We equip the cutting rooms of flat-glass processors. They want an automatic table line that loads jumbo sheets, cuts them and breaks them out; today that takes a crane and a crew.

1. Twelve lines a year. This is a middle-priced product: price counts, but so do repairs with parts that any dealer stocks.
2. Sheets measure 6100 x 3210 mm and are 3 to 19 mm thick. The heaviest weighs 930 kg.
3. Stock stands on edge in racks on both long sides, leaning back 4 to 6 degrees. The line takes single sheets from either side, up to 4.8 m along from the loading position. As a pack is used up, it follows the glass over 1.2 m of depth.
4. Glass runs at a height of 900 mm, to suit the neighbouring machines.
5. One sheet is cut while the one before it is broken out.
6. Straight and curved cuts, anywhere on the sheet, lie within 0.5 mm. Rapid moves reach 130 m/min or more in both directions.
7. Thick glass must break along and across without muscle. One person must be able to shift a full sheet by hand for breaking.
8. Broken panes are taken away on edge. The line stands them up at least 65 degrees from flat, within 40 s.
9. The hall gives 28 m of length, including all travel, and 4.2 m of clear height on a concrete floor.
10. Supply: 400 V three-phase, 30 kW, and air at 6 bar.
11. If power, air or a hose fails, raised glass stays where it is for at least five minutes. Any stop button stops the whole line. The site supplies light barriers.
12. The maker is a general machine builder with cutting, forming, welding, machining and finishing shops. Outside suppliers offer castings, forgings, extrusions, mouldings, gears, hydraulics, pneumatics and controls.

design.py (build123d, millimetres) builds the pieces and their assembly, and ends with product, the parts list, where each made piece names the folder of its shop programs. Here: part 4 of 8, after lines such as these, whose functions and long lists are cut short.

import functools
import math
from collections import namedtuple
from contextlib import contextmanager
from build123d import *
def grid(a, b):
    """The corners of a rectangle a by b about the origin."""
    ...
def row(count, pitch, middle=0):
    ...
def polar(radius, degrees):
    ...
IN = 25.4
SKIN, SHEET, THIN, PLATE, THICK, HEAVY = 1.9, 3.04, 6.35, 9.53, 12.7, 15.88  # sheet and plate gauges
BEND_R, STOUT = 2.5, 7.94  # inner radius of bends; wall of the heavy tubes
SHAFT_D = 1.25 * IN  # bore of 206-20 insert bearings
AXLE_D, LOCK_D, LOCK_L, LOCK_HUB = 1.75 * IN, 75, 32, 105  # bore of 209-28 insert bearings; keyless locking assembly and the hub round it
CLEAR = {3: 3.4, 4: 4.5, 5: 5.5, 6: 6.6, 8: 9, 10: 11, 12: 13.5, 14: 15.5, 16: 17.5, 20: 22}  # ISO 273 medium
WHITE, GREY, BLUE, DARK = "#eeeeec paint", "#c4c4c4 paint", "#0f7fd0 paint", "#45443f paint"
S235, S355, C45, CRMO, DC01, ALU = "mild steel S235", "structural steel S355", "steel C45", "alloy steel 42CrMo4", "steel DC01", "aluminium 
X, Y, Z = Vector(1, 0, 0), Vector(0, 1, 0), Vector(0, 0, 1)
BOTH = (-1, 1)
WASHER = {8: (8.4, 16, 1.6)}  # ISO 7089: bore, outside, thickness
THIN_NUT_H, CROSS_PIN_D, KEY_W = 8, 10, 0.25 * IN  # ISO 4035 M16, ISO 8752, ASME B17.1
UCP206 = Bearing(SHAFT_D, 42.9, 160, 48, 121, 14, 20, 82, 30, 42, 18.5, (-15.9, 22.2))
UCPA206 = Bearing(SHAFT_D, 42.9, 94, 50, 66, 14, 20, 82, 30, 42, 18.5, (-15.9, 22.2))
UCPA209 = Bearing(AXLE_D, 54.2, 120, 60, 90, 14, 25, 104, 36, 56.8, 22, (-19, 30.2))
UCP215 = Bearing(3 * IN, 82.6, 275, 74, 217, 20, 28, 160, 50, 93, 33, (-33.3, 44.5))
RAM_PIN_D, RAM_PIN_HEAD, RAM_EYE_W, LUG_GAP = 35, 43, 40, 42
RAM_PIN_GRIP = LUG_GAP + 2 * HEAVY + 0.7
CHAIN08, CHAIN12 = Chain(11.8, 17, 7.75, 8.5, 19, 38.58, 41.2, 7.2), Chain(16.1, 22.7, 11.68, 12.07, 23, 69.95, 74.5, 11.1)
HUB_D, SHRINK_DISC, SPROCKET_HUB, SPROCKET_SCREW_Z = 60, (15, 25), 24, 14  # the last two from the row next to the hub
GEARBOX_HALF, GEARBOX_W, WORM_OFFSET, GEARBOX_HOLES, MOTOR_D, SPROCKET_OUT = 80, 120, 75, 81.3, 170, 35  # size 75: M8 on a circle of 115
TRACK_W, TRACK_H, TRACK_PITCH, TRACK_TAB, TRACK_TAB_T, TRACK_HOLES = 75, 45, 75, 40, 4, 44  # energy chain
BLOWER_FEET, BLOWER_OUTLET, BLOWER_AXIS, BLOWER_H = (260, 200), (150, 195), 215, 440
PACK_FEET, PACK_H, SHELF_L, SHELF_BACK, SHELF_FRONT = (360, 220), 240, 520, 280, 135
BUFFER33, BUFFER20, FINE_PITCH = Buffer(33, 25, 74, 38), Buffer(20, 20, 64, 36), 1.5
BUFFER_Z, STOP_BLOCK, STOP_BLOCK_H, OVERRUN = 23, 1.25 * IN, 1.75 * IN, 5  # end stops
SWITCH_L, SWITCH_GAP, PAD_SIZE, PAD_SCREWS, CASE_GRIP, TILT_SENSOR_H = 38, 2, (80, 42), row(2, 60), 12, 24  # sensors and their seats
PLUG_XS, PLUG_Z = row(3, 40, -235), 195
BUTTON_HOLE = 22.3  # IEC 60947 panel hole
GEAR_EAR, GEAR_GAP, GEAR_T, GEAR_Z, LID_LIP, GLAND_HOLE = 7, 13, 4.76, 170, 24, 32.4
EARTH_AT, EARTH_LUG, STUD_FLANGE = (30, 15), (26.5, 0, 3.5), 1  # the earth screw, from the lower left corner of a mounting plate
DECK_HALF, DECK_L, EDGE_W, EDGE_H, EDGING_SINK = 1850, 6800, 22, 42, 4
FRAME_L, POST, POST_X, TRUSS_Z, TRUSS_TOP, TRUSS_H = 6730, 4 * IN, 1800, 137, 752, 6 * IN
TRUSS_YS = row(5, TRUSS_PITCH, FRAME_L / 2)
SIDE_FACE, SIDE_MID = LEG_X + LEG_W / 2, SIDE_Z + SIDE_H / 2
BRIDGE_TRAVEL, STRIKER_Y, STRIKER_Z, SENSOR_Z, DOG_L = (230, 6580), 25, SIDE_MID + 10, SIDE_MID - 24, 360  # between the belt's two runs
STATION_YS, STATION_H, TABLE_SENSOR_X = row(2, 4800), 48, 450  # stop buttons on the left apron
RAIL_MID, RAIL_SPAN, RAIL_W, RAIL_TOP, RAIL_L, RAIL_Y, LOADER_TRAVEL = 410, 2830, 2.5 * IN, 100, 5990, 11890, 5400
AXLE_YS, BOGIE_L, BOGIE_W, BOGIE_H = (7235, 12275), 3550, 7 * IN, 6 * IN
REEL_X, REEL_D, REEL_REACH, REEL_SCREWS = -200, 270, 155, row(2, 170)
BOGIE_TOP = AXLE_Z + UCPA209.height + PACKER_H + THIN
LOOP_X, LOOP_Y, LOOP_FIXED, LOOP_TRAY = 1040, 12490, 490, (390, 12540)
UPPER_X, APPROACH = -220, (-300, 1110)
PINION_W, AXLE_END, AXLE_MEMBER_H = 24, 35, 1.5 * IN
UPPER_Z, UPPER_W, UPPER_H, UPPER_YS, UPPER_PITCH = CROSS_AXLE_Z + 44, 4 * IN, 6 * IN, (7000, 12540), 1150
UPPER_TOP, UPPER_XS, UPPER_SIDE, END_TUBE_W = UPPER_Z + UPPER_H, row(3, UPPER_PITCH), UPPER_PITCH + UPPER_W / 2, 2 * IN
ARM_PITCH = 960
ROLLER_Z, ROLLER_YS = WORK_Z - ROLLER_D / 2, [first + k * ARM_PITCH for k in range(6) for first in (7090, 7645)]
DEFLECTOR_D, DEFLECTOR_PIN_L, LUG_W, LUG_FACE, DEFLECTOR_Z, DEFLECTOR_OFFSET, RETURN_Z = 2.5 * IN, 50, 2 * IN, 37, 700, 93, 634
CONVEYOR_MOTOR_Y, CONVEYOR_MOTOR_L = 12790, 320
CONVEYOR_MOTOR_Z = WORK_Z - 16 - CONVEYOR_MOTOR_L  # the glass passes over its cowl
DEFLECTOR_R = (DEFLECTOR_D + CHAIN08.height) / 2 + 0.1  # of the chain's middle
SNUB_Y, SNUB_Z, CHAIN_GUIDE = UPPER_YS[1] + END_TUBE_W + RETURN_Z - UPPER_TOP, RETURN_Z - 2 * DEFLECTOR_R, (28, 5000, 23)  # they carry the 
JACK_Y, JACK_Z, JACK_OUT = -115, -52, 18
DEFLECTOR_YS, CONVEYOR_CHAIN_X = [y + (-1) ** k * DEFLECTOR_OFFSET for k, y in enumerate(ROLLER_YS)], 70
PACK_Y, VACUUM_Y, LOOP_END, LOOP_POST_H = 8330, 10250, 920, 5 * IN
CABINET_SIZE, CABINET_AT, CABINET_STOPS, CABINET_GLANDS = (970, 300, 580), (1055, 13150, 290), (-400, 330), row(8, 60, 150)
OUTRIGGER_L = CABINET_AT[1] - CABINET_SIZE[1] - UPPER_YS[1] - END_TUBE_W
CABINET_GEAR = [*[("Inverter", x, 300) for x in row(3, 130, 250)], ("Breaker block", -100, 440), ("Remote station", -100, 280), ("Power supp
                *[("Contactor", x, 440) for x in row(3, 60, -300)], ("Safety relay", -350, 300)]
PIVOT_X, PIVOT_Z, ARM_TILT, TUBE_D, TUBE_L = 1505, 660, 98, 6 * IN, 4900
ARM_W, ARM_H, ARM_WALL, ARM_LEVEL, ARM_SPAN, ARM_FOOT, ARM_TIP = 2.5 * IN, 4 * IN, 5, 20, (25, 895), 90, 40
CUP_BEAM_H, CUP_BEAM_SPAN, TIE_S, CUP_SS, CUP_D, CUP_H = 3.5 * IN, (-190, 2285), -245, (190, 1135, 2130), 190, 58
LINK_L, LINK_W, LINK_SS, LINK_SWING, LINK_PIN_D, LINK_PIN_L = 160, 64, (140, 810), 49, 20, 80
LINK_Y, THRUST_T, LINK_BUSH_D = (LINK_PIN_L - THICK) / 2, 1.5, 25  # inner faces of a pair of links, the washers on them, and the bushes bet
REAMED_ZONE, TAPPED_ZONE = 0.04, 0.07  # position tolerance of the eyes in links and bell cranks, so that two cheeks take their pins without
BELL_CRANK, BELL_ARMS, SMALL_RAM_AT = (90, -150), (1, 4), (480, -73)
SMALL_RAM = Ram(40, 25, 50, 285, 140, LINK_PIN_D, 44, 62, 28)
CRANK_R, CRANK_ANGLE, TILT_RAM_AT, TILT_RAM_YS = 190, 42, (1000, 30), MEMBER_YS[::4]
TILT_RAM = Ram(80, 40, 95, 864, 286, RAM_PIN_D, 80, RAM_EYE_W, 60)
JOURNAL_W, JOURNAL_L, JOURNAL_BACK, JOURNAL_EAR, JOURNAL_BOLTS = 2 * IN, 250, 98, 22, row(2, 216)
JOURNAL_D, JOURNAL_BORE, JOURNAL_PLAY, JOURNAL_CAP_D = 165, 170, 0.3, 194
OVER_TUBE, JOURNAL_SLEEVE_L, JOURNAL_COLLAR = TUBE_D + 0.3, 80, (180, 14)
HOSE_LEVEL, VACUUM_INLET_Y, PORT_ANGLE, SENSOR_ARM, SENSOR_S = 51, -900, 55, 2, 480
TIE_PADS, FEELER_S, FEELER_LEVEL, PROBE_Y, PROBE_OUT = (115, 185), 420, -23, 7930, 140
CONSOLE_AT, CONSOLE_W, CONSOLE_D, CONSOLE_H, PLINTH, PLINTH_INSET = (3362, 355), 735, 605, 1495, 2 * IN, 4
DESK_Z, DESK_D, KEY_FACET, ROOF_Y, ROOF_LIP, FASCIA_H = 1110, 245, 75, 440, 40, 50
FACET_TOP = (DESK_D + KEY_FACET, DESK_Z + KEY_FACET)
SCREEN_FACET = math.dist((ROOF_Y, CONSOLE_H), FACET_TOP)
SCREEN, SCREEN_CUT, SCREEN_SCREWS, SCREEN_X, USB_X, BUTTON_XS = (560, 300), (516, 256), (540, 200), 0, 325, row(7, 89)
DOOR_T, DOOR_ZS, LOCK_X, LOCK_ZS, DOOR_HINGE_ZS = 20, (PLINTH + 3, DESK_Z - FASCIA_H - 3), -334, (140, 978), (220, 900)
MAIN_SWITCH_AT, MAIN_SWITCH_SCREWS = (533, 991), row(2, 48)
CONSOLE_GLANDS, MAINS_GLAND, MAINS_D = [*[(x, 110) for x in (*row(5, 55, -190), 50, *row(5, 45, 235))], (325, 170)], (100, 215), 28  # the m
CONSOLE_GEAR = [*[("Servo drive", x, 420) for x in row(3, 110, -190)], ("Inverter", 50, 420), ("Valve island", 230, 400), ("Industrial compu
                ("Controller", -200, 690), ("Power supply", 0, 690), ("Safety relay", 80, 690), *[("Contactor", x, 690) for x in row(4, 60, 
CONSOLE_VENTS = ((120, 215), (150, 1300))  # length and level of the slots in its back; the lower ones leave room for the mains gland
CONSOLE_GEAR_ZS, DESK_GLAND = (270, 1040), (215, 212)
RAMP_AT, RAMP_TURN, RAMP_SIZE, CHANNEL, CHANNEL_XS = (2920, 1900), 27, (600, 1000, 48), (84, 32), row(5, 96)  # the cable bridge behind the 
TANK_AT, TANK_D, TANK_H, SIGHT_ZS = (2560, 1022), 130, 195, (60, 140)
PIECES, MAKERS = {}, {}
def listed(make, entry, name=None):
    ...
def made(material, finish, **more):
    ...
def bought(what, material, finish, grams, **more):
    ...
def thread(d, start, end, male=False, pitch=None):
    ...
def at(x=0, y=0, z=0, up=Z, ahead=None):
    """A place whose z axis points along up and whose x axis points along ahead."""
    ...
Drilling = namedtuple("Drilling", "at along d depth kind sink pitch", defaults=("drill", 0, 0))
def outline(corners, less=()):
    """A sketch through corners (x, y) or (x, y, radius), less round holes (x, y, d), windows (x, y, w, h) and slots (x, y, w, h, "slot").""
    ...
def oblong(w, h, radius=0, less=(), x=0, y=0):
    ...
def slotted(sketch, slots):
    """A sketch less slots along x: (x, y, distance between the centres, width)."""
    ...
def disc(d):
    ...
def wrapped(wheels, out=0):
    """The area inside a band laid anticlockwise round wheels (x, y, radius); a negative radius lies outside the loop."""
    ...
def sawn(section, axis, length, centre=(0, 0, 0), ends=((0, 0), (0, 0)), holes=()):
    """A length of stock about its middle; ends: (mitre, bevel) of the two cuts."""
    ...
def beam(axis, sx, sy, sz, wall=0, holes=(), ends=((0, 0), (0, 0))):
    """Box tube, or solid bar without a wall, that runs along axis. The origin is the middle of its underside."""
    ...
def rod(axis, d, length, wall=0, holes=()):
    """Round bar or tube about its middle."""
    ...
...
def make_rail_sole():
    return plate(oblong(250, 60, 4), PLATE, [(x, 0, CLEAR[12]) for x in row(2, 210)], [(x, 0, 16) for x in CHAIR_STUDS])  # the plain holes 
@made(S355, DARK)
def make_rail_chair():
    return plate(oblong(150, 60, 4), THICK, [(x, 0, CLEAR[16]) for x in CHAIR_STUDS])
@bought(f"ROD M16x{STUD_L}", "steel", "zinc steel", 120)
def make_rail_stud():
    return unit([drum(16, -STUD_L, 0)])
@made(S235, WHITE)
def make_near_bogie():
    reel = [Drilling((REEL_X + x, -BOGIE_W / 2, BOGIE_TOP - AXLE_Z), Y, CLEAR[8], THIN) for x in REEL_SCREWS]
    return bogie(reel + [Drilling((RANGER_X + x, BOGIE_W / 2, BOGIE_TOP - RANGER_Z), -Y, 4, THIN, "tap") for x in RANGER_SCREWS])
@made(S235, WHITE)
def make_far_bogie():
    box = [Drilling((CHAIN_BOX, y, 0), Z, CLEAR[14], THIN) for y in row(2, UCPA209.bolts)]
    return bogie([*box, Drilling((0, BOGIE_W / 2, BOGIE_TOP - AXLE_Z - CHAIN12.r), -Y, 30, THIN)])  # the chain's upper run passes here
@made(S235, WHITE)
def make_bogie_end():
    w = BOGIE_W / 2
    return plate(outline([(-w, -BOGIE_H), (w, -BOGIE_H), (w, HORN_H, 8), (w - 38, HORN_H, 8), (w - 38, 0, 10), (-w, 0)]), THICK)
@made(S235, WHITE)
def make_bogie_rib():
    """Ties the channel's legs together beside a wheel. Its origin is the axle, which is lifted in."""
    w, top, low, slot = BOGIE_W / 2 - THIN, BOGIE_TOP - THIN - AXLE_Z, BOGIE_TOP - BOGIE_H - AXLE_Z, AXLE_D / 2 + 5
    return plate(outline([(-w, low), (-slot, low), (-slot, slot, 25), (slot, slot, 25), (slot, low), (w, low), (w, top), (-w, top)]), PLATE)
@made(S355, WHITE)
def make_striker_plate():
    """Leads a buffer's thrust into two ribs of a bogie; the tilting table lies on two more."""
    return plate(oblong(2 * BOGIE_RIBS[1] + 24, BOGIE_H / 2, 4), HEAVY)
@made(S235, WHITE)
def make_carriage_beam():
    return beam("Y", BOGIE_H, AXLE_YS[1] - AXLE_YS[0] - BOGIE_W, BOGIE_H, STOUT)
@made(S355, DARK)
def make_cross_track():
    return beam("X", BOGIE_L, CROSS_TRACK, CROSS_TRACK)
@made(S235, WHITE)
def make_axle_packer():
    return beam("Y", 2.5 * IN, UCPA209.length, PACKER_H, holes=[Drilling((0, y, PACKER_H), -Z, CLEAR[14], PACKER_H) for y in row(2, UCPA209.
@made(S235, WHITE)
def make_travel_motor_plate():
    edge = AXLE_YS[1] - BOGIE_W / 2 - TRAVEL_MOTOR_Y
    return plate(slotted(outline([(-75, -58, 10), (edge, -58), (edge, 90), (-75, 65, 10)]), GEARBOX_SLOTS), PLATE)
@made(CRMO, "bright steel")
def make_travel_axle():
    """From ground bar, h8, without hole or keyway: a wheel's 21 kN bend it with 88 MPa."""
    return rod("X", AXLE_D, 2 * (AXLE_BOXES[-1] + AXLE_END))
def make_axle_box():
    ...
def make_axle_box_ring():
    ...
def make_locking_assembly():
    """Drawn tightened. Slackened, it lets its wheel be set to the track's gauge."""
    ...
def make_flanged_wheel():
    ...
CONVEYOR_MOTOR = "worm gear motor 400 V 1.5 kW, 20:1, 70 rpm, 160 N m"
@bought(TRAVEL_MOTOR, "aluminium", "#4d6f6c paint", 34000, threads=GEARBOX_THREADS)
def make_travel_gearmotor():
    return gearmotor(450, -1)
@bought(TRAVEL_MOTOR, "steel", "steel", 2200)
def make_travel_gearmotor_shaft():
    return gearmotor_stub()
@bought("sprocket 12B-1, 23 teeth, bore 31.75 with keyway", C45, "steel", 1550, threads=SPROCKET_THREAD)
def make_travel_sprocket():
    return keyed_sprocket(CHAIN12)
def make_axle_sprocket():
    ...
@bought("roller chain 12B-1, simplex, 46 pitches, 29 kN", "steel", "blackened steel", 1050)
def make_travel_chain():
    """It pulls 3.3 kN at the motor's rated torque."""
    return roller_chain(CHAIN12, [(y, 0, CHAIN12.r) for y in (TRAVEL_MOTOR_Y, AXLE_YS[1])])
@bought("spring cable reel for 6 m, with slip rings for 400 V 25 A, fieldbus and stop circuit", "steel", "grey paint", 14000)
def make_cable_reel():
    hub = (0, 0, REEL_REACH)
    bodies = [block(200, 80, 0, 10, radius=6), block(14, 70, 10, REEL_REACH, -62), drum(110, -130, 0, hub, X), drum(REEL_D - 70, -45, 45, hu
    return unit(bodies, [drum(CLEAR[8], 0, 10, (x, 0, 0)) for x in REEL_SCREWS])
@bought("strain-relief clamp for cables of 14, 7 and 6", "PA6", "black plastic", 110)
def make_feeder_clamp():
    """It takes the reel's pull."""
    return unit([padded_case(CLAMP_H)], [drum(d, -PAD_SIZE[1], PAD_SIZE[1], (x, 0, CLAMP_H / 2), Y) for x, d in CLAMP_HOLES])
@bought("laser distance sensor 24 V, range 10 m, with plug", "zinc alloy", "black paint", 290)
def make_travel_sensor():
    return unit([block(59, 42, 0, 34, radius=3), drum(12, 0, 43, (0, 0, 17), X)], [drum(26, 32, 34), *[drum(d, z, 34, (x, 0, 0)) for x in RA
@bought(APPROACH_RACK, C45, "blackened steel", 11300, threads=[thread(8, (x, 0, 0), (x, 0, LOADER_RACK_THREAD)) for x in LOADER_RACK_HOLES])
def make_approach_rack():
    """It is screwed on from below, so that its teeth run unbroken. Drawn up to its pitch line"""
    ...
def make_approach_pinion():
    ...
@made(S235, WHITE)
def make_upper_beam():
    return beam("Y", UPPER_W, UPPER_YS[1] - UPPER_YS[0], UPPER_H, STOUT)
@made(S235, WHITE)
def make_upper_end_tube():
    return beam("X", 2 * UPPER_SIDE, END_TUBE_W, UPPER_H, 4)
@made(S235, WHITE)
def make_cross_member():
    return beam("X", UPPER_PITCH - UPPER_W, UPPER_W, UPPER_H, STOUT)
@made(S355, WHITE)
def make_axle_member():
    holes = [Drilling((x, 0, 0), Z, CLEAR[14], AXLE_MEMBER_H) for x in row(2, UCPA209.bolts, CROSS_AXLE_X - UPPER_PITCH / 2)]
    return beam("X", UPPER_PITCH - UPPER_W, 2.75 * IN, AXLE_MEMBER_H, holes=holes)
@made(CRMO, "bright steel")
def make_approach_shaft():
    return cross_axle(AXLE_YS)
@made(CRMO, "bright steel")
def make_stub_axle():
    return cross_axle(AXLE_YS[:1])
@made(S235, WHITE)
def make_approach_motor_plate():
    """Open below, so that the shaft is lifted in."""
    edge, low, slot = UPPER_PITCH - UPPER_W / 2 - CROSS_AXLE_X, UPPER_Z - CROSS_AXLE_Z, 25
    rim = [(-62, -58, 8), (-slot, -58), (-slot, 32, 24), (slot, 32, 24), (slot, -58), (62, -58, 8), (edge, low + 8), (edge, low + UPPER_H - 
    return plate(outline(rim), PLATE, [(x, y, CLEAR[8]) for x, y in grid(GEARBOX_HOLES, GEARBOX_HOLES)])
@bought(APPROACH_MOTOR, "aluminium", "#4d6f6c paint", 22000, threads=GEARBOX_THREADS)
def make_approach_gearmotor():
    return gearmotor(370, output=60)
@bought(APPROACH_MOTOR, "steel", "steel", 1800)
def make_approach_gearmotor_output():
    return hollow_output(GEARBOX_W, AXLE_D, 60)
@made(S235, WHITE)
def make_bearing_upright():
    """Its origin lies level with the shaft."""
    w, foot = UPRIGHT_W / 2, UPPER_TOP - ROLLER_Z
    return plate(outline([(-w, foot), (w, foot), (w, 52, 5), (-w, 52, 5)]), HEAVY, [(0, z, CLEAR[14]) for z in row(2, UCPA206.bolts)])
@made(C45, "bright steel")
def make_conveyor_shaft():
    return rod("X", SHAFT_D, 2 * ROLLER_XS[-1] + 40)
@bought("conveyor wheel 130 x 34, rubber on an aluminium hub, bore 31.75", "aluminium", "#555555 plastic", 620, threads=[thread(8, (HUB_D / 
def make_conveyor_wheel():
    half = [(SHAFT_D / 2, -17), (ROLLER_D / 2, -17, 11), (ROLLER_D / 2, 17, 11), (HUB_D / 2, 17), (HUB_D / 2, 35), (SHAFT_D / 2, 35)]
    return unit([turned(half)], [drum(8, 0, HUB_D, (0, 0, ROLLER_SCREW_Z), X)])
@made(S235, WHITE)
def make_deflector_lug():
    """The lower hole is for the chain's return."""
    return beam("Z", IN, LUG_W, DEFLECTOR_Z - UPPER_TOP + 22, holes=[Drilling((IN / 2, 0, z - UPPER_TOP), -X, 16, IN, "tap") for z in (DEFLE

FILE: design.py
@made("acetal (POM)", "#3f9a5a plastic")
def make_chain_deflector():
    length = DEFLECTOR_PIN_L - 0.8
    return rod("Z", DEFLECTOR_D, length, holes=[Drilling((0, 0, length / 2), -Z, LINK_PIN_D + 0.5, length)])


def shoulder_screw(length):
    return unit([drum(30, 0, 14), drum(LINK_PIN_D - 0.05, -length, 0), drum(16, -length - 22, -length)], [hexagon(10, 6, 14)])


@bought("shoulder screw 20 x 50, M16, ISO 7379, 12.9", "steel", "blackened steel", 225, threads=[thread(16, (0, 0, -DEFLECTOR_PIN_L), (0, 0, -DEFLECTOR_PIN_L - 22), True)])
def make_deflector_pin():
    return shoulder_screw(DEFLECTOR_PIN_L)


@bought("roller chain 08B-1, simplex, 1096 pitches", "steel", "blackened steel", 9300)
def make_conveyor_chain():
    wheels = [*[(y, ROLLER_Z, CHAIN08.r) for y in ROLLER_YS], *[(y, DEFLECTOR_Z, -DEFLECTOR_R) for y in DEFLECTOR_YS]]
    back = [(ROLLER_YS[0], RETURN_Z, DEFLECTOR_R), (SNUB_Y, SNUB_Z, -DEFLECTOR_R), (CONVEYOR_MOTOR_Y, CONVEYOR_MOTOR_Z, CHAIN08.r)]
    return roller_chain(CHAIN08, [*back, *sorted(wheels, reverse=True)])


@bought("chain guide for 08B-1: polyethylene strip in a steel C profile for welding, 5000 long", "steel", "#3f9a5a plastic", 5750)
def make_chain_guide():
    w, length, h = CHAIN_GUIDE
    return unit([block(w, length, 0, 12), block(w - 4, length, 2, h)])


@made(S235, BLUE)
def make_conveyor_motor_plate():
    edge = UPPER_YS[1] + END_TUBE_W - CONVEYOR_MOTOR_Y
    rim = [(edge, UPPER_Z + 8 - CONVEYOR_MOTOR_Z), (75, -65, 10), (75, 65, 10), (-75, 65, 10), (-85, JACK_Z + 22, 10), (edge, JACK_Z + 22)]
    return plate(slotted(outline(rim), GEARBOX_SLOTS), PLATE)


@made(S235, BLUE)
def make_jack_lug():
    return plate(outline([(0, -18), (JACK_OUT + 14, -18, 5), (JACK_OUT + 14, 18, 5), (0, 18)]), THICK, tapped=[(JACK_OUT, 0, 8)])


@bought(CONVEYOR_MOTOR, "aluminium", "#4d6f6c paint", 24000, threads=GEARBOX_THREADS)
def make_conveyor_gearmotor():
    return gearmotor(CONVEYOR_MOTOR_L)


@bought(CONVEYOR_MOTOR, "steel", "steel", 2200)
def make_conveyor_gearmotor_shaft():
    return gearmotor_stub()


@made(S235, WHITE)
def make_outrigger():
    return beam("Y", UPPER_W, OUTRIGGER_L, UPPER_H, THIN)


@made(DC01, WHITE)
def make_cabinet_shell():
    return deburred(cabinet_shell(*CABINET_SIZE, CABINET_GLANDS, CABINET_STOPS))


@made(DC01, WHITE)
def make_cabinet_side():
    return deburred(cabinet_side(*CABINET_SIZE))


@made(DC01, WHITE)
def make_cabinet_panel():
    return gear_plate(CABINET_SIZE[0], GEAR_Z, CABINET_SIZE[2] - 60, CABINET_GEAR)


@made(DC01, WHITE)
def make_cabinet_lid():
    return deburred(cabinet_lid(*CABINET_SIZE))


@made(S235, DARK)
def make_loop_tray():
    (start, far), near, end = LOOP_TRAY, AXLE_YS[1] + BOGIE_W / 2 - LOOP_Y, BOGIE_L / 2
    rim = [(start, near), (end, near), (end, far - LOOP_Y, 6), (start, far - LOOP_Y, 6)]
    return deburred(plate(outline(rim), THIN, [(LOOP_FIXED - TRACK_TAB / 2, y, CLEAR[6]) for y in row(2, TRACK_HOLES)]))


LOOP_POST_L = UPPER_YS[1] + END_TUBE_W - LOOP_Y + TRACK_W / 2
LOADER_CHAIN = (LOOP_X - LOOP_FIXED, RAIL_MID + LOOP_X - UPPER_X - LOOP_END, UPPER_TOP + LOOP_POST_H - BOGIE_TOP)


@made(S235, WHITE)
def make_loop_post():
    return beam("Y", 3 * IN, LOOP_POST_L, LOOP_POST_H, THIN, [Drilling((0, y, LOOP_POST_H), -Z, 6, THIN, "tap") for y in row(2, TRACK_HOLES, (TRACK_W - LOOP_POST_L) / 2)])


@bought("energy chain 75 x 45, radius 215, 2 m, with end brackets", "PA6", "#6b6b6b plastic", 2600)
def make_loader_energy_chain():
    return energy_chain(*LOADER_CHAIN)


@bought("vacuum pump 400 V 1.5 kW, 60 m3/h, with reservoir, check valve and two shut-off solenoid valves", "cast iron", "grey paint", 45000)
def make_vacuum_pump():
    axis = (0, 0, 115)
    bodies = [block(PACK_FEET[0] + 40, PACK_FEET[1] + 30, 0, 10), block(260, 120, 10, 115), drum(150, 0, 280, axis, X), block(240, 140, 30, 220, -120, radius=25), drum(120, -330, -240, axis, X)]
    return unit(bodies, [drum(CLEAR[8], 0, 10, (x, y, 0)) for x, y in grid(*PACK_FEET)])


@made(S235, WHITE)
def make_journal_cheek():
    """Its origin is the pivot; x points inward."""
    pad, side, top = JOURNAL_BACK + HEAVY, PIVOT_X - UPPER_SIDE, UPPER_TOP - PIVOT_Z
    return plate(outline([(pad, -125), (side, top - UPPER_H + 8), (side, top), (side + UPPER_W - 8, top), (pad + 25, 95), (pad, 95)]), PLATE)


@made(S235, WHITE)
def make_journal_pad():
    return plate(oblong(JOURNAL_W, JOURNAL_L, 3), HEAVY, [(0, z, CLEAR[14]) for z in JOURNAL_BOLTS])


def journal_outline(depth, spare=0):
    """The joint lies on y = 0; spare is left on it, and in the bore, for the mill."""
    with BuildSketch() as flat:
        if depth < JOURNAL_BORE / 2:
            Circle(JOURNAL_CAP_D / 2)
            Rectangle(JOURNAL_L, JOURNAL_L, align=(Align.CENTER, Align.MAX), mode=Mode.SUBTRACT)
        with Locations((0, depth)):
            Rectangle(JOURNAL_L, depth + spare, align=(Align.CENTER, Align.MAX))
        Circle(JOURNAL_BORE / 2 - spare, mode=Mode.SUBTRACT)
    return flat.sketch


@made(S355, WHITE)
def make_journal_body():
    return plate(journal_outline(JOURNAL_BACK), JOURNAL_W, holes=[Drilling((x, 0, JOURNAL_W / 2), Y, CLEAR[14], JOURNAL_BACK) for x in JOURNAL_BOLTS])


@made(S355, WHITE)
def make_journal_cap():
    return plate(journal_outline(JOURNAL_EAR), JOURNAL_W, holes=[Drilling((x, 0, JOURNAL_W / 2), Y, 14, JOURNAL_EAR, "tap") for x in JOURNAL_BOLTS])


@bought("half of a wrapped steel bush lined with bronze and PTFE, 165 x 170 x 50", "steel", "bronze", 250)
def make_journal_shell():
    return unit([drum(JOURNAL_BORE - 0.06, 0.4, JOURNAL_W - 0.4)], [drum(JOURNAL_D + JOURNAL_PLAY, 0, JOURNAL_W), block(JOURNAL_L, JOURNAL_L, 0, JOURNAL_W, y=-JOURNAL_L / 2)])


@made(S355, "ground steel")
def make_journal_sleeve():
    """Bored 0.3 over the tube as measured. The three are set in line in a jig and welded at their ends, after the arms have pulled the tube."""
    r, bore, collar, w, top = JOURNAL_D / 2, OVER_TUBE / 2, JOURNAL_COLLAR[0] / 2, JOURNAL_COLLAR[1], JOURNAL_SLEEVE_L
    return turned([(bore, 0), (collar, 0), (collar, w), (r, w), (r, top - 1), (r - 1, top), (bore, top)])


@made(S235, WHITE)
def make_ram_lug():
    foot = UPPER_TOP - PIVOT_Z - TILT_RAM_AT[1]
    return plate(outline([(-70, foot), (260, foot), (260, foot + 15, 5), (35, 45, 35), (-45, 45, 35)]), HEAVY, [(0, 0, RAM_PIN_D)])


@made(S355, WHITE)
def make_torque_tube():
    return rod("Y", TUBE_D, TUBE_L, THICK)


PORT_WAY = X.rotate(Axis.Y, -PORT_ANGLE)


@made(S235, WHITE)
def make_tie_tube():
    """It is also the vacuum manifold."""
    ports = [Drilling(PORT_WAY * TUBE_D / 2 + Y * y, -PORT_WAY, 10, 8, "tap", pitch=1) for y in row(6, ARM_PITCH)]
    return rod("Y", TUBE_D, TUBE_L, THIN, [*ports, Drilling((TUBE_D / 2, VACUUM_INLET_Y, 0), -X, 20, 9, "tap", pitch=FINE_PITCH)])


@bought("push-in elbow M10 x 1 with thread sealant, for a hose of 8", "brass", "nickel", 22, threads=[thread(10, (0, 0, -7), (0, 0, 0), True, 1)])
def make_vacuum_elbow():
    outlet = (0, 0, 15)
    return unit([drum(10, -7, 0), hexagon(14, 0, 5), drum(15, 5, 23), drum(14, 0, 22, outlet, X)], [drum(6, -7, 17), drum(8, 0, 22, outlet, X)])


@bought("vacuum holding valve M20 x 1.5 with thread sealant: check valve, vacuum switch and a venting valve 24 V that is shut when unpowered, for a hose of 16", "aluminium", "black paint", 380,
        threads=[thread(20, (0, 0, -9), (0, 0, 0), True, FINE_PITCH)])
def make_holding_valve():
    """If the feed hose fails it shuts, and the tie tube's 75 l hold the cups."""
    return unit([drum(20, -9, 0), hexagon(27, 0, 8), block(40, 40, 8, 55, radius=4), drum(24, 55, 70), drum(28, 0, 50, (0, 0, 32), Y)], [drum(12, -9, 55), drum(16, 55, 70)])


@made(S235, WHITE)
def make_tube_cap():
    return plate(disc(TUBE_D), SHEET)


def lever(*eyes):
    """Round ends (x, y, radius), each joined to the next."""
    parts = [wrapped(pair) for pair in zip(eyes, eyes[1:])]
    with BuildSketch() as flat:
        add(parts)
    return flat.sketch


@made(S355, WHITE)
def make_tilt_crank():
    return plate(lever((0, 0, 97), (CRANK_R, 0, 45)), HEAVY, [(0, 0, OVER_TUBE), (CRANK_R, 0, RAM_PIN_D)])


def arm_section(height):
    return {"type": "box", "w": ARM_W, "h": height, "wall": ARM_WALL, "r": 1.5 * ARM_WALL}


def arm_foot(span, height, level, tube_s):
    """Notched for its round tube. A piece of its own, short enough for the mill"""
    notch = Drilling((tube_s, -ARM_W / 2, 0), Y, TUBE_D, ARM_W, "notch")
    return sawn(arm_section(height), "X", ARM_FOOT, (span[0] + ARM_FOOT / 2, 0, level), holes=[notch])


def arm_tube(span, height, level, more=()):
    """Cut on the slant at the tip, and reamed for two bushes, in line with its fellows once they are welded."""
    start, holes = span[0] + ARM_FOOT, [Drilling((s, -ARM_W / 2, level), Y, LINK_BUSH_D, ARM_W, "ream") for s in LINK_SS]
    return sawn(arm_section(height), "X", span[1] - start, ((start + span[1]) / 2, 0, level), ((0, 0), (0, ARM_TIP)), [*holes, *more])


@made(S355, WHITE)
def make_arm_foot():
    return arm_foot(ARM_SPAN, ARM_H, ARM_LEVEL, 0)


@made(S355, WHITE)
def make_arm():
    return arm_tube(ARM_SPAN, ARM_H, ARM_LEVEL)


@made(S355, BLUE)
def make_cup_beam_foot():
    return arm_foot(CUP_BEAM_SPAN, CUP_BEAM_H, 0, TIE_S)


def cup_beam(more=()):
    """A cup's stem passes the upper wall, and is screwed into the lower one and locked against it."""
    stems = [hole for s in CUP_SS for hole in (Drilling((s, 0, CUP_BEAM_H / 2), -Z, 16.5, ARM_WALL), Drilling((s, 0, -CUP_BEAM_H / 2), Z, 16, ARM_WALL, "tap"))]
    return arm_tube(CUP_BEAM_SPAN, CUP_BEAM_H, 0, [*stems, *more])


@made(S355, BLUE)
def make_cup_beam():
    return cup_beam()


@made(S235, BLUE)
def make_tie_pad():
    return plate(oblong(34, ARM_W, 3), SKIN, [(0, y, 10) for y in row(2, 34)])  # for plug welds


def link(eyes, tapped, more=()):
    holes = [*[(x, y, 16 if tapped else LINK_PIN_D) for x, y in eyes], *more]
    return plate(lever(*[(x, y, LINK_W / 2) for x, y in eyes]), THICK, **{"tapped" if tapped else "reamed": holes})


def eye_tolerances(eyes, tapped):
    """The eyes are cut in one set-up, and measured from the face that lies in the jaws and from the two outer eyes."""
    axes, band = [[x, y, THICK / 2] for x, y in eyes], {"position": TAPPED_ZONE} if tapped else {"position": REAMED_ZONE, "size": "H7"}
    return {"general": "ISO 2768-mK", "datums": [[0, LINK_L / 2, 0], axes[0], axes[-1]], "features": [{"at": axis, **band} for axis in axes]}


LINK_EYES = [(0, LINK_L), (0, 0)]
BELL_EYES = [*LINK_EYES, BELL_CRANK]


@made(S235, "zinc steel")
def make_plain_link():
    return link(LINK_EYES, False)


@made(S235, "zinc steel")
def make_tapped_link():
    return link(LINK_EYES, True, [(0, LINK_L / 2 + y, 5) for y in PAD_SCREWS])  # any of them can take the tilt sensor


@made(S235, "zinc steel")
def make_plain_bell_crank():
    return deburred(link(BELL_EYES, False))


@made(S235, "zinc steel")
def make_tapped_bell_crank():
    return deburred(link(BELL_EYES, True))


def arm_lug():
    return outline([(-30, -28, 20), (30, -28, 20), (45, 75, 5), (-45, 75, 5)])


@made(S235, WHITE)
def make_plain_arm_lug():
    return plate(arm_lug(), THICK, reamed=[(0, 0, LINK_PIN_D)])


@made(S235, WHITE)
def make_tapped_arm_lug():
    return plate(arm_lug(), THICK, tapped=[(0, 0, 16)])


@bought("shoulder screw 20 x 80, M16, ISO 7379, 12.9", "steel", "blackened steel", 300, threads=[thread(16, (0, 0, -LINK_PIN_L), (0, 0, -LINK_PIN_L - 22), True)])
def make_link_pin():
    return shoulder_screw(LINK_PIN_L)


@bought("graphite-plugged high-tensile bronze bush 20 x 25, cut to 63.5, maintenance-free to 100 MPa", "bronze", "bronze", 88)
def make_link_bush():
    return unit([drum(LINK_BUSH_D + 0.04, -ARM_W / 2, ARM_W / 2)], [drum(LINK_PIN_D + 0.15, -ARM_W, ARM_W)])


@bought("PTFE-lined thrust washer 20 x 36 x 1.5, steel back for bonding", "steel", "bronze", 8)
def make_thrust_washer():
    return unit([drum(36, 0, THRUST_T)], [drum(LINK_PIN_D + 0.1, 0, THRUST_T)])


@bought("vacuum cup 190, nitrile on a sprung holder with side port and touch valve, stem M16, 2200 N at -80 kPa", "aluminium", "#3c3d3f plastic", 850,
        threads=[thread(16, (0, 0, 10 - CUP_BEAM_H), (0, 0, -CUP_BEAM_H - 8.5), True)])
def make_vacuum_cup():
    r, foot = CUP_D / 2, -CUP_BEAM_H - 8.5
    return turned([(0, foot), (8, foot), (8, 0), (20, 0), (20, 22), (r - 14, 30, 14), (r - 8, CUP_H - 12), (r, CUP_H - 2), (r, CUP_H), (r - 4, CUP_H), (r - 18, CUP_H - 9), (0, CUP_H - 9)])


@bought("ISO4035 M16", "steel", "zinc steel", 18)
def make_thin_nut():
    return unit([hexagon(24, 0, THIN_NUT_H)], [drum(16, 0, THIN_NUT_H)])


@bought("hydraulic cylinder 80 / 40 x 286 with hose-burst valves, 80 kN at 160 bar", "steel", "#1560e0 paint", 12000)
def make_tilt_ram():
    return ram_barrel(TILT_RAM)


@bought("hydraulic cylinder 80 / 40 x 286 with hose-burst valves, 80 kN at 160 bar", "steel", "chrome", 9800)
def make_tilt_ram_rod():
    return ram_rod(TILT_RAM)


@bought("hydraulic cylinder 40 / 25 x 140 with hose-burst valves, 20 kN at 160 bar", "steel", BLUE, 2300)
def make_small_ram():
    return ram_barrel(SMALL_RAM)


@bought("hydraulic cylinder 40 / 25 x 140 with hose-burst valves, 20 kN at 160 bar", "steel", "chrome", 1600)
def make_small_ram_rod():
    return ram_rod(SMALL_RAM)


@bought("limit switch 24 V with spring rod", "zinc alloy", "#2a2a9a paint", 260)
def make_glass_feeler():
    return unit([padded_case(40), drum(12, 21, 31, (-15, 0, 20), Y)])


@bought("limit switch 24 V with spring rod", "stainless steel", "stainless steel", 60)
def make_glass_feeler_rod():
    return unit([block(36, 26, 4, 36, -15, 34), drum(10, 0, 240, (-15, 39, 20), Vector(polar(1, 22)))], [drum(12, 21, 31, (-15, 0, 20), Y)])


@made(S235, WHITE)
def make_probe_bracket():
    """It stands out of the torque tube; with the arms raised, the probe passes over the carriage."""
    tip = PAD_SIZE[0] / 2
    return plate(oblong(PROBE_OUT + tip, 50, 4, x=(tip - PROBE_OUT) / 2), THIN, tapped=[(x, 0, 5) for x in PAD_SCREWS])


@bought("limit switch 24 V with spring plunger", "zinc alloy", "#e2d84a paint", 260)
def make_rack_probe():
    return unit([padded_case(40), drum(12, 40, 55, (0, 0, 20), X)])


@bought("limit switch 24 V with spring plunger", "steel", "blackened steel", 60)
def make_rack_probe_plunger():
    return unit([drum(24, 40, 70, (0, 0, 20), X), drum(12, 70, 135, (0, 0, 20), X)], [drum(12, 40, 55, (0, 0, 20), X)])


# ======================================================================================================================
# Console
# ======================================================================================================================
INSIDE_W = CONSOLE_W - 2 * SKIN


def plinth_tube(length):
    return beam("X", length - 2 * PLINTH_INSET - PLINTH, PLINTH, PLINTH, 2, ends=((45, 0), (-45, 0)))


@made(S235, WHITE)
def make_plinth_front():
    return plinth_tube(CONSOLE_W)


@made(S235, WHITE)
def make_plinth_side():
    return plinth_tube(CONSOLE_D)


@made(DC01, WHITE)
def make_console_floor():
    return plate(oblong(INSIDE_W, CONSOLE_D - SKIN - DOOR_T, y=(CONSOLE_D - SKIN + DOOR_T) / 2), SKIN)


def console_side(holes=()):
    r, fascia = BEND_R + SKIN, DESK_Z - FASCIA_H
    rim = [(DOOR_T, PLINTH), (CONSOLE_D, PLINTH), (CONSOLE_D, CONSOLE_H, r), (ROOF_Y, CONSOLE_H, r), FACET_TOP, (DESK_D, DESK_Z), (0, DESK_Z), (0, fascia), (DOOR_T, fascia)]
    return plate(outline(rim), SKIN, holes)


@made(DC01, WHITE)
def make_console_left_side():
    return deburred(console_side())


@made(DC01, WHITE)
def make_console_right_side():
    y, z = MAIN_SWITCH_AT
    return deburred(console_side([(y, z, 37), *[(y, z + dz, CLEAR[4]) for dz in MAIN_SWITCH_SCREWS]]))


@made(DC01, WHITE)
def make_console_back():
    top, vents = CONSOLE_H - ROOF_LIP, [(x, z, length, 6) for x in row(3, 190) for length, level in CONSOLE_VENTS for z in row(5, 18, level)]  # air comes in below and leaves above
    return deburred(plate(oblong(INSIDE_W, top - PLINTH, less=vents, y=(top + PLINTH) / 2), SKIN, [(*MAINS_GLAND, 40.4), *[(x, z, GLAND_HOLE) for x, z in CONSOLE_GLANDS]]))


@made(DC01, WHITE)
def make_console_roof():
    """With the facet that holds the screen."""
    middle = SCREEN_FACET / 2
    facet = [(SCREEN_X, middle, *SCREEN_CUT), (USB_X, middle - 30, BUTTON_HOLE), *[(SCREEN_X + x, middle + y, CLEAR[4]) for x, y in grid(*SCREEN_SCREWS)]]
    return deburred(folded([(CONSOLE_D, CONSOLE_H - ROOF_LIP), (CONSOLE_D, CONSOLE_H), (ROOF_Y, CONSOLE_H), FACET_TOP], (-INSIDE_W / 2, INSIDE_W / 2), less={2: facet}))


@made(DC01, WHITE)
def make_console_desk():
    under, shift = SKIN / math.sqrt(2), SKIN * math.tan(math.radians(22.5))
    corners = [(0, DESK_Z - SKIN), (DESK_D + shift, DESK_Z - SKIN), (FACET_TOP[0] + under, FACET_TOP[1] - under)]
    return deburred(folded(corners, (-INSIDE_W / 2, INSIDE_W / 2), less={0: [(*DESK_GLAND, GLAND_HOLE)], 1: [(x, KEY_FACET / math.sqrt(2) + shift, BUTTON_HOLE) for x in BUTTON_XS]}))


@made(DC01, WHITE)
def make_console_fascia():
    return deburred(plate(oblong(INSIDE_W, FASCIA_H - SKIN), SKIN))


@made(DC01, WHITE)
def make_lock_strip():
    return plate(oblong(16, DOOR_ZS[1] - DOOR_ZS[0]), SHEET)


@made(DC01, WHITE)
def make_console_panel():
    return gear_plate(CONSOLE_W, *CONSOLE_GEAR_ZS, CONSOLE_GEAR)


@made(DC01, WHITE)
def make_console_door():
    """x runs upward from the floor, y across."""
    w = CONSOLE_W / 2
    return deburred(folded([(-w, DOOR_T - 1), (-w, 0), (w, 0), (w, DOOR_T - 1)], DOOR_ZS, less={1: [(z, w + LOCK_X, BUTTON_HOLE) for z in LOCK_ZS]}))


@bought("weld-on door hinge with flat tabs, 12 x 60", "steel", WHITE, 35)
def make_hinge_foot():
    return unit([drum(12, -30, 0), block(5, 12, -30, 0, -4, 6), drum(6, 0, 20)])


@bought("weld-on door hinge with flat tabs, 12 x 60", "steel", WHITE, 25)
def make_hinge_head():
    return unit([drum(12, 0, 30), block(5, 12, 0, 30, -4, -6)], [drum(6.1, 0, 21)])


@panel_device("quarter-turn lock with a double-bit insert", "chrome", 40)
def make_lock_case():
    return unit([drum(28, 0, 6), drum(22, -DOOR_T - 2, 0)], [drum(14.1, -DOOR_T - 2, 6)])


@bought("quarter-turn lock with a double-bit insert, for a hole of 22.3", "zinc alloy", "chrome", 25, threads=[thread(6, (0, 0, -DOOR_T - SHEET), (0, 0, -13))])
def make_lock_plug():
    return unit([drum(14, -DOOR_T - SHEET, 2), block(12, 3, 2, 6)], [drum(6, -DOOR_T - SHEET, -13)])


@bought("tongue 30 for a quarter-turn lock", "steel", "zinc steel", 15)
def make_lock_tongue():
    return unit([block(39, 18, 0, 3, -10.5, radius=5)], [drum(CLEAR[6], 0, 3)])


@bought("panel monitor 22 inch, 24 V 30 W", "aluminium", "black plastic", 5200, threads=[thread(4, (x, y, 0), (x, y, 7)) for x, y in grid(*SCREEN_SCREWS)])
def make_monitor():
    bodies = [block(*SCREEN, 0, 9, radius=4), block(SCREEN_CUT[0] - 2, SCREEN_CUT[1] - 2, -45, 0)]
    return unit(bodies, [block(SCREEN[0] - 40, SCREEN[1] - 40, 6, 9), *[drum(4, 0, 7, (x, y, 0)) for x, y in grid(*SCREEN_SCREWS)]])

@bought("panel monitor 22 inch, 24 V 30 W", "glass", "#f7f8fa plastic", 680)
def make_monitor_screen():
    return block(SCREEN[0] - 44, SCREEN[1] - 44, 6, 8)


@panel_device("USB socket 5 V with cap", "#3a4a7a plastic", 25)
def make_usb_socket():
    return button(drum(28, 0, 6))


@bought("USB keyboard 5 V", "ABS", "#4a4a4c plastic", 600)
def make_keyboard():
    fields = [block(w, 17, 14, 20, x, y) for x, w in ((-70, 280), (105, 55), (178, 70)) for y in row(6, 20)]  # rows of keys
    return unit([block(440, 135, 0, 14, radius=6), *fields])


@bought("USB mouse 5 V", "ABS", "#4a4a4c plastic", 90)
def make_mouse():
    with BuildPart() as mouse:
        with BuildSketch():
            RectangleRounded(66, 112, 30)
        extrude(amount=34)
        fillet(mouse.edges().group_by(Axis.Z)[-1], 22)
    return mouse.part


@bought("main switch 400 V 63 A, three poles, lockable", "PA6", "#d9b23a plastic", 260, threads=[thread(4, (0, y, 0), (0, y, 8)) for y in MAIN_SWITCH_SCREWS])
def make_main_switch():
    return unit([block(66, 66, 0, 14, radius=5), drum(36, -70, 0)], [drum(4, 0, 8, (0, y, 0)) for y in MAIN_SWITCH_SCREWS])


@bought("main switch 400 V 63 A, three poles, lockable", "PA6", "#a81c1c plastic", 30)
def make_main_switch_handle():
    return unit([drum(52, 14, 24), block(14, 62, 24, 42, radius=5)])


@bought("CEE mains plug 400 V 63 A, five poles, IEC 60309", "PA6", "red plastic", 900)
def make_mains_plug():
    return turned([(0, 0), (20, 0), (20, 40), (40, 70), (40, 150), (55, 150), (55, 175), (35, 175), (35, 240), (31, 240), (31, 185), (0, 185)])


@bought("drop-over cable bridge with five channels, 1000 x 600", "rubber", "black rubber", 14000)
def make_cable_bridge():
    w, length, h = RAMP_SIZE
    section = outline([(-w / 2, 0), (w / 2, 0), (w / 2 - 65, h), (65 - w / 2, h)], [(x, 0, CHANNEL[0], 2 * CHANNEL[1]) for x in CHANNEL_XS])
    with BuildPart() as bridge:
        extrude(Plane.XZ * section, amount=length / 2, both=True)
    return bridge.part


@bought("pressure tank for cutting oil, 2 l, 2 bar, with sight glass", "steel", BLUE, 2600, threads=[thread(16, (0, 0, TANK_H), (0, 0, TANK_H - 16))])
def make_oil_tank():
    r = TANK_D / 2
    vessel = turned([(0, 0), (r, 0, 6), (r, TANK_H - 12, 22), (20, TANK_H), (8, TANK_H), (8, TANK_H - 16), (r - 3, TANK_H - 16, 20), (r - 3, 3, 4), (0, 3)])
    return unit([vessel, *[drum(16, r - 1, r + 24, (0, 0, z), -X) for z in SIGHT_ZS], drum(8, *SIGHT_ZS, (-r - 16, 0, 0))])


@bought("tank head M16 with air inlet and oil cock", "brass", "nickel", 250, threads=[thread(16, (0, 0, TANK_H - 12), (0, 0, TANK_H), True)])
def make_oil_tank_valve():
    return unit([drum(16, TANK_H - 12, TANK_H), drum(36, TANK_H, TANK_H + 14), drum(18, TANK_H, TANK_H + 50), drum(10, 0, 80, (0, 0, TANK_H + 12), Vector(-0.8, 0, 0.6))])


# ======================================================================================================================
# Assembly: each put() is a step of the order, and says on which body its copies ride and what they are joined to
# ======================================================================================================================
PLACES, BODIES, BODY_OF = {}, {"ground": []}, {}
JOINS, JOINTS, LOOPS, COUPLES, DRIVES, SLINGS, BENDS, CABLES, TOOLS, SPRINGS, STOPS, ORDER = ([] for _ in range(12))
STEPS = [ORDER]
OWN, BACK = 1, -1  # a copy comes in along its own z axis, or against it


def numbers(vector):
    return [round(v, 6) + 0 for v in vector]


def toward(place, way):
    """A direction of that place, in the product's frame."""
    return (place * Pos(way)).position - place.position


def spot(place, *point):
    return (place * Pos(*point)).position


def place_of(copy):
    name, _, number = copy.rpartition("-")
    return PLACES[name][int(number) - 1]

@functools.cache
def extent(name):
    return MAKERS[name]().bounding_box()


@functools.cache
def room(copy):
    """Middle, axes and half sizes of the box round a copy."""
    box, place = extent(copy.rpartition("-")[0]), place_of(copy)
    return tuple(spot(place, box.center())), [tuple(toward(place, way)) for way in (X, Y, Z)], [size / 2 for size in box.size]


def touch(first, second):
    (p, axes, halves), (q, more_axes, more_halves) = room(first), room(second)
    dot = lambda a, b: a[0] * b[0] + a[1] * b[1] + a[2] * b[2]
    reach = lambda way: sum(abs(dot(way, a)) * h for a, h in zip(axes + more_axes, halves + more_halves))
    return all(abs(dot(way, p) - dot(way, q)) < reach(way) + 0.3 for way in axes + more_axes)


def add_copy(make, place, body):
    PLACES.setdefault(make.name, []).append(place)
    copy = f"{make.name}-{len(PLACES[make.name])}"
    BODIES.setdefault(body, []).append(copy)
    BODY_OF[copy] = body
    return copy


def step(copies, way, travel):
    if isinstance(way, str):
        STEPS[-1].append({"put": copies, "in_place": way})
    elif isinstance(way, list):
        STEPS[-1].append({"put": copies, "path": [numbers(move) for move in way]})
    else:
        STEPS[-1].append({"put": copies, "from": numbers(way), "travel": travel})


def join(how, copies, *makes):
    """Joins each copy to those of the given pieces that it touches on its own body."""
    for copy in copies:
        for other in (f"{make.name}-{k + 1}" for make in makes for k in range(len(PLACES[make.name]))):
            if other != copy and BODY_OF[other] == BODY_OF[copy] and touch(copy, other) and [other, copy, how] not in JOINS:
                JOINS.append([copy, other, how])


def put(make, places, body="ground", way=Z, travel=300, singly=False, **joins):
    """Copies of one piece. Those that come from one side and don't touch each other share a step."""
    copies, batches = [], []
    for place in places if isinstance(places, list) else [places]:
        copy, side = add_copy(make, place, body), toward(place, Z * way) if isinstance(way, int) else way
        batch = next((b for s, b in batches if s == side and not singly and not any(touch(copy, other) for other in b)), None)
        batch.append(copy) if batch else batches.append((side, [copy]))
        copies.append(copy)
    for side, batch in batches:
        step(batch, side, travel)
    for how, makes in joins.items():
        join(how, copies, *(makes if isinstance(makes, list) else [makes]))
    return copies


def put_unit(place, parts, way=Z, travel=300):
    """The parts (piece, body) or (piece, body, place in the unit) of one bought unit, in one step."""
    copies = [add_copy(make, place * inside[0] if inside else place, body) for make, body, *inside in parts]
    step(copies, toward(place, Z * way) if isinstance(way, int) else way, travel)
    return copies


@contextmanager
def group(name, way=Z, travel=1500):
    """What is put inside is built aside, and then brought in as one."""
    STEPS.append([])
    yield
    steps = STEPS.pop()
    STEPS[-1].append({"group": name, "steps": steps})
    step(["@" + name], way, travel)


def standard(make, label, norm, *size):
    """A standard part of one size as a piece of the list."""
    text = "x".join(map(str, size))
    if label + text not in MAKERS:
        listed(lambda: make(*size), {"bought": norm + text}, label + text).call = f"{make.__name__}({', '.join(map(str, size))})"
    return MAKERS[label + text]


def screws(d, length, places, body="ground", singly=False, sunk=0):
    """Class 12.9; like the set screws, they go in with medium-strength thread locker."""
    return put(standard(make_screw, "Screw M", "ISO4762 M", d, length), places, body, OWN, sunk + length + 2, singly)


def bolts(d, length, places, body="ground"):
    return put(standard(make_bolt, "Bolt M", "ISO4017 M", d, length), places, body, OWN, length + 2)


def screws_on_washers(d, length, places, body="ground"):
    put(standard(make_washer, "Washer M", "ISO7089 M", d), places, body, OWN, 10)
    return screws(d, length, [place * Pos(0, 0, WASHER[d][2]) for place in places], body)


def cross_pins(hubs, z, body, *makes):
    """One spring pin along the x axis of each hub, right through it and its shaft."""
    return put(make_spring_pin, [hub * at(HUB_D / 2, 0, z, X) for hub in hubs], body, OWN, HUB_D + 5, press=list(makes))


def nuts(d, places, body="ground", travel=30):
    return put(standard(make_nut, "Nut M", "ISO4032 M", d), places, body, OWN, travel)


def set_screws(hubs, z, body, shaft=SHAFT_D, d=8, length=12):
    """One set screw along the x axis of each hub, run down on the shaft."""
    places = [hub * at(shaft / 2 + length, 0, z, X) for hub in hubs]
    return put(standard(make_set_screw, "Set screw M", "ISO4026 M", d, length), places, body, OWN, length + 4)


def joint(kind, name, on, point, axis, span=None, **more):
    """A joint and the body that it moves have one name."""
    JOINTS.append({"name": name, "type": kind, "on": on, "moves": name, "at": numbers(point), "axis": numbers(axis), **({"range": list(span)} if span else {}), **more})


def couple(follows, driver, between, **more):
    COUPLES.append({"follows": follows, "drive": driver, "between": between, **more})


def drive(name, by, rated, peak, speed, **more):
    DRIVES.append({"joint": name, "by": list(by), "rated": rated, "peak": peak, "speed": speed, **more})


BEARINGS = {make_pillow_block: UCP206, make_bearing_unit: UCPA206, make_axle_box: UCPA209, make_hinge_block: UCP215}
RINGS = {SHAFT_D: make_pillow_block_ring, AXLE_D: make_axle_box_ring, UCP215.bore: make_hinge_block_ring}


def slide_on_bearing(make, place, fixed, turning, way, travel):
    b = BEARINGS[make]
    put_unit(place, [(make, fixed), (RINGS[b.bore], turning)], way, travel)
    set_screws([place * Rot(0, 0, 90)], b.lock, turning, b.bore, 6, 6)


def foot_seats(places, b=UCP206):
    return [place * at(s * b.bolts / 2, b.foot - b.height, 0, Y) for place in places for s in BOTH]


def flange_bolts(seats, body="ground"):
    put(make_flange_bolt, seats, body, OWN, 37)


def base_seats(places, grip, b):
    return [place * at(s * b.bolts / 2, -b.height - grip, 0, -Y) for place in places for s in BOTH]


LOCKED = {make_flanged_wheel: 0, make_axle_sprocket: (LOCK_L - CHAIN12.t) / 2, make_approach_pinion: (LOCK_L - PINION_W) / 2}  # where their locking assemblies sit


def string_shaft(shaft, axis, fixed, items):
    """Slides bearings and hubs (piece, place) on a shaft, from its middle outward; gives the copies by piece."""
    turning, middle, found = BODY_OF[shaft], place_of(shaft).position, {}
    for make, place in sorted(items, key=lambda item: (item[1].position - middle).length):
        along = (place.position - middle).dot(axis)
        way, travel = axis * (1 if along >= 0 else -1), round(max(room(shaft)[2]) - abs(along) + 80)
        if make in BEARINGS:
            slide_on_bearing(make, place, fixed, turning, way, travel)
            continue
        locks = put(make_locking_assembly, place * Pos(0, 0, LOCKED[make]), turning, way, travel) if make in LOCKED else []
        hub, = put(make, place, turning, way, travel)
        found.setdefault(make, []).append(hub)
        JOINS.extend([lock, other, "press"] for lock in locks for other in (shaft, hub))  # slid on, and then spread by its own screws
    return found


def mount_gearmotor(case, output, place, fixed, turning, make=make_sprocket, screw_z=SPROCKET_SCREW_Z):
    """A gearmotor on its plate, with a sprocket keyed to its stub; gives case, output and sprocket."""
    parts = put_unit(place, [(case, fixed), (output, turning)], BACK, 80)
    screws_on_washers(8, 25, [place * Pos(x, y, PLATE) for x, y in grid(GEARBOX_HOLES, GEARBOX_HOLES)], fixed)
    hub = place * Pos(0, 0, SPROCKET_OUT)
    wheel = put(make, hub, turning, OWN, round(screw_z + 26))
    set_screws([hub], screw_z, turning)
    axis = toward(place, Z)
    joint("hinge", turning, fixed, hub.position, axis * axis.dot(X))
    return parts + wheel


def weld_stops(places, on, body="ground"):
    """Each place's x axis points toward what runs up."""
    put(make_rail_stop, places, body, OWN, 40, weld=on)


def fit_buffers(places, body="ground"):
    put(make_buffer, [place * at(STOP_BLOCK / 2, 0, BUFFER_Z, X) for place in places], body, OWN, BUFFER33.back + 2)


def case_screws(seats, body):
    screws(5, 20, [seat * Pos(x, 0, CASE_GRIP) for seat in seats for x in PAD_SCREWS], body, sunk=STATION_H - CASE_GRIP)


def screw_on(make, seats, body):
    put(make, seats, body, OWN, 40)
    case_screws(seats, body)


def weld_pads(seats, body, on):
    """seats: the pads' outer faces."""
    put(make_mounting_pad, [seat * Pos(0, 0, -PLATE) for seat in seats], body, OWN, 40, weld=on)


def mount_rail(g, rail, carriage, place, holes, carriages, fixed, moving, length):
    """The carriages are pushed aside for the screws that lie under them."""
    _, *copies = put_unit(place, [(rail, fixed), *[(carriage, moving, Pos(x, 0, 0)) for x in carriages]], OWN, 60)
    covered = [x for x in holes if any(abs(x - middle) < (g.length + g.head) / 2 for middle in carriages)]
    for some in ([x for x in holes if x not in covered], covered):
        screws(g.screw, length, [place * Pos(x, 0, g.rail_h - g.sink) for x in some], fixed)
    if covered:
        STEPS[-1][-1]["aside"] = dict.fromkeys(copies, numbers(toward(place, X * 320)))
    return [place * Pos(x + u, v, g.height + THICK) for x in carriages for u, v in grid(g.holes, g.holes)]


def mount_lifters(c, case, piston, places, fixed, moving, travel=40):
    """Compact cylinders that hang under their plates; places: the plates' undersides."""
    units = [put_unit(place, [(case, fixed), (piston, moving)], -Z, travel) for place in places]
    screws(c.screw, 30, [place * Pos(x, y, PLATE) for place in places for x, y in lifter_screws(c)], fixed)
    return units[0]


def mount_ram(r, makes, name, rear, front, fixed, moved, way, travel=100, ports=1):
    """A cylinder between two pins along y."""
    along = (front - rear).normalized()
    place = at(*rear, along.cross(Y) * ports, along)
    out = (front - rear).length - r.closed
    barrels, rods = name + " barrels", name + " rods"
    if barrels not in BODIES:
        joint("hinge", barrels, fixed, rear, Y)
        joint("slide", rods, barrels, front, along, (round(-out, 1), round(r.stroke - out, 1)))
        LOOPS.append({"between": [rods, moved], "at": numbers(front), "axis": numbers(Y)})
    return put_unit(place, [(makes[0], barrels), (makes[1], rods, Pos(out, 0, 0))], way, travel)


def fit_pin(make, head, grip, body):
    put(make, head, body, BACK, round(grip) + 10)
    put(make_pin_washer, head * Pos(0, 0, grip), body, OWN, 15)
    screws(10, 30, head * Pos(0, 0, grip + SHEET), body)


def pin_ram(point, body, way=Y):
    fit_pin(make_ram_pin, at(*(point - way * (LUG_GAP / 2 + HEAVY)), way), RAM_PIN_GRIP, body)


def lug_places(eye):
    """Two upright lugs, one each side of a ram's eye."""
    return [eye * at(0, y, 0, -Y) for y in (-LUG_GAP / 2, LUG_GAP / 2 + HEAVY)]


def mount_energy_chain(make, place, lower, upper, rise, fixed, moving, tray):
    """Its lower end is bolted through a tray of that thickness, its upper end screwed to a bracket."""
    chain, = put(make, place, fixed, "threaded")  # laid in link by link
    ends = [[place * Pos(-run - TRACK_TAB / 2, s * TRACK_HOLES / 2, z + TRACK_TAB_T) for s in BOTH] for run, z in ((lower, 0), (upper, rise))]
    screws(6, 12 if tray == SKIN else 20, ends[0], fixed)
    nuts(6, [end * at(0, 0, -TRACK_TAB_T - tray, -Z) for end in ends[0]], fixed, 15)
    screws(6, 12, ends[1], moving)
    SLINGS.append([chain, fixed, moving])


def mount_blower(feet, body, way):
    put(make_blower, feet, body, way, 700)
    screws(8, 25, [feet * Pos(x, y, 10) for x, y in grid(*BLOWER_FEET)], body)


def mount_pump(make, shelf, body):
    put(make, shelf * Pos(0, 0, PLATE), body)
    screws(8, 25, [shelf * Pos(x, y, PLATE + 10) for x, y in grid(*PACK_FEET)], body)


def mount_table_pack(shelf):
    mount_pump(make_table_power_pack, shelf, "ground")
    for make, x in zip((make_red_valve_plug, make_green_valve_plug, make_red_valve_plug), PLUG_XS):
        put(make, shelf * at(x, -45, PLATE + PLUG_Z, -Y), way=OWN, travel=20, press=make_table_power_pack)  # plugged on, and held by its own screw


def deck_screws(places, body):
    put(make_deck_screw, places, body, Z, 40)


def tapping_screws(d, length, places, body, travel=None):
    put(standard(make_tapping_screw, "Tapping screw ", "TAPPING ", d, length), places, body, OWN, travel or length + 2, singly=True)


def fit_gear(face, layout, body):
    """face: the front of a mounting plate, y upward."""
    for name, x, z in layout:
        put(MAKERS[name], face * Pos(x, z, 0), body, OWN, 600)
    screws(4, 8, [face * Pos(x, z, 3) for x, z in gear_holes(layout)], body)


def fit_buttons(buttons, body, wall=SKIN, way_out=()):
    """way_out: the moves that lead from behind a button into the open."""
    for make, place in buttons:
        put(make, place, body, OWN, 50)
        put(make_panel_nut, place * at(0, 0, -wall, -Z), body, [toward(place, Z * -48), *way_out])


def weld_earth_stud(place, body, on):
    put(make_earth_stud, place, body, OWN, 20, weld=on)


def fit_earth_lug(place, body):
    """Its seat is scraped bare."""
    put(make_earth_lug, place, body, OWN, 15)
    nuts(6, place * Pos(0, 0, 1), body, 15)


def put_panel(make, face, stud, body):
    """A mounting plate, with the screw that stands out of it as an earth stud."""
    copies = put(make, face * Pos(0, 0, -GEAR_T), body, OWN)
    screws(6, 12, stud * at(0, 0, -GEAR_T, -Z), body)
    return copies


def cabinet_face(place, size):
    return place * at(0, size[1] - GEAR_GAP - GEAR_T, 0, -Y)


def cabinet_earth(place, size):
    return cabinet_face(place, size) * Pos(*earth_hole(size[0], GEAR_Z), 0)


def weld_cabinet(name, place, size, makes, body, on):
    w, (shell, side, panel) = size[0], makes
    with group(name, toward(place, -Y), 300):
        put_panel(panel, cabinet_face(place, size), cabinet_earth(place, size), body)
        put(side, [place * at(x, 0, 0, X) for x in (-w / 2, w / 2 - SKIN)], body, weld=panel)
        copies = put(shell, place, body, toward(place, Y), weld=side)
    join("weld", copies, on)


def fit_cabinet(place, size, lid, layout, floor, roof, body):
    w, d, h = size
    fit_earth_lug(cabinet_earth(place, size), body)
    fit_buttons([(make_stop_button, place * Pos(x, 2 * d / 3, h)) for x in roof], body)
    fit_gear(cabinet_face(place, size), layout, body)
    put(make_grommet, [place * at(x, d / 2, 0, -Z) for x in floor], body, OWN, 10)
    put(lid, place * at(0, 0, 0, -Y), body, OWN)
    tapping_screws(4.2, 13, [place * at(x, -SKIN, z, -Y) for x, z in lid_holes(w, h)], body)


BRIDGE_STOPS = [at(s * SIDE_FACE, y + STRIKER_Y + way * ((IN + STOP_BLOCK) / 2 + BUFFER33.reach + OVERRUN), STRIKER_Z, X * s, Y * -way) for s in BOTH for way, y in zip(BOTH, BRIDGE_TRAVEL)]
FEEDER_CLAMP = at(RAIL_MID + REEL_X, TRUSS_YS[-1], TRUSS_Z - PLATE, -Z)
TABLE_EARTH = at(POST_X - POST / 2 - STUD_FLANGE, 2900, TRUSS_Z + POST / 2, -X, -Z)
DECK_ENDS = [at(), at(0, DECK_L, 0, Z, -X)]  # y points inward
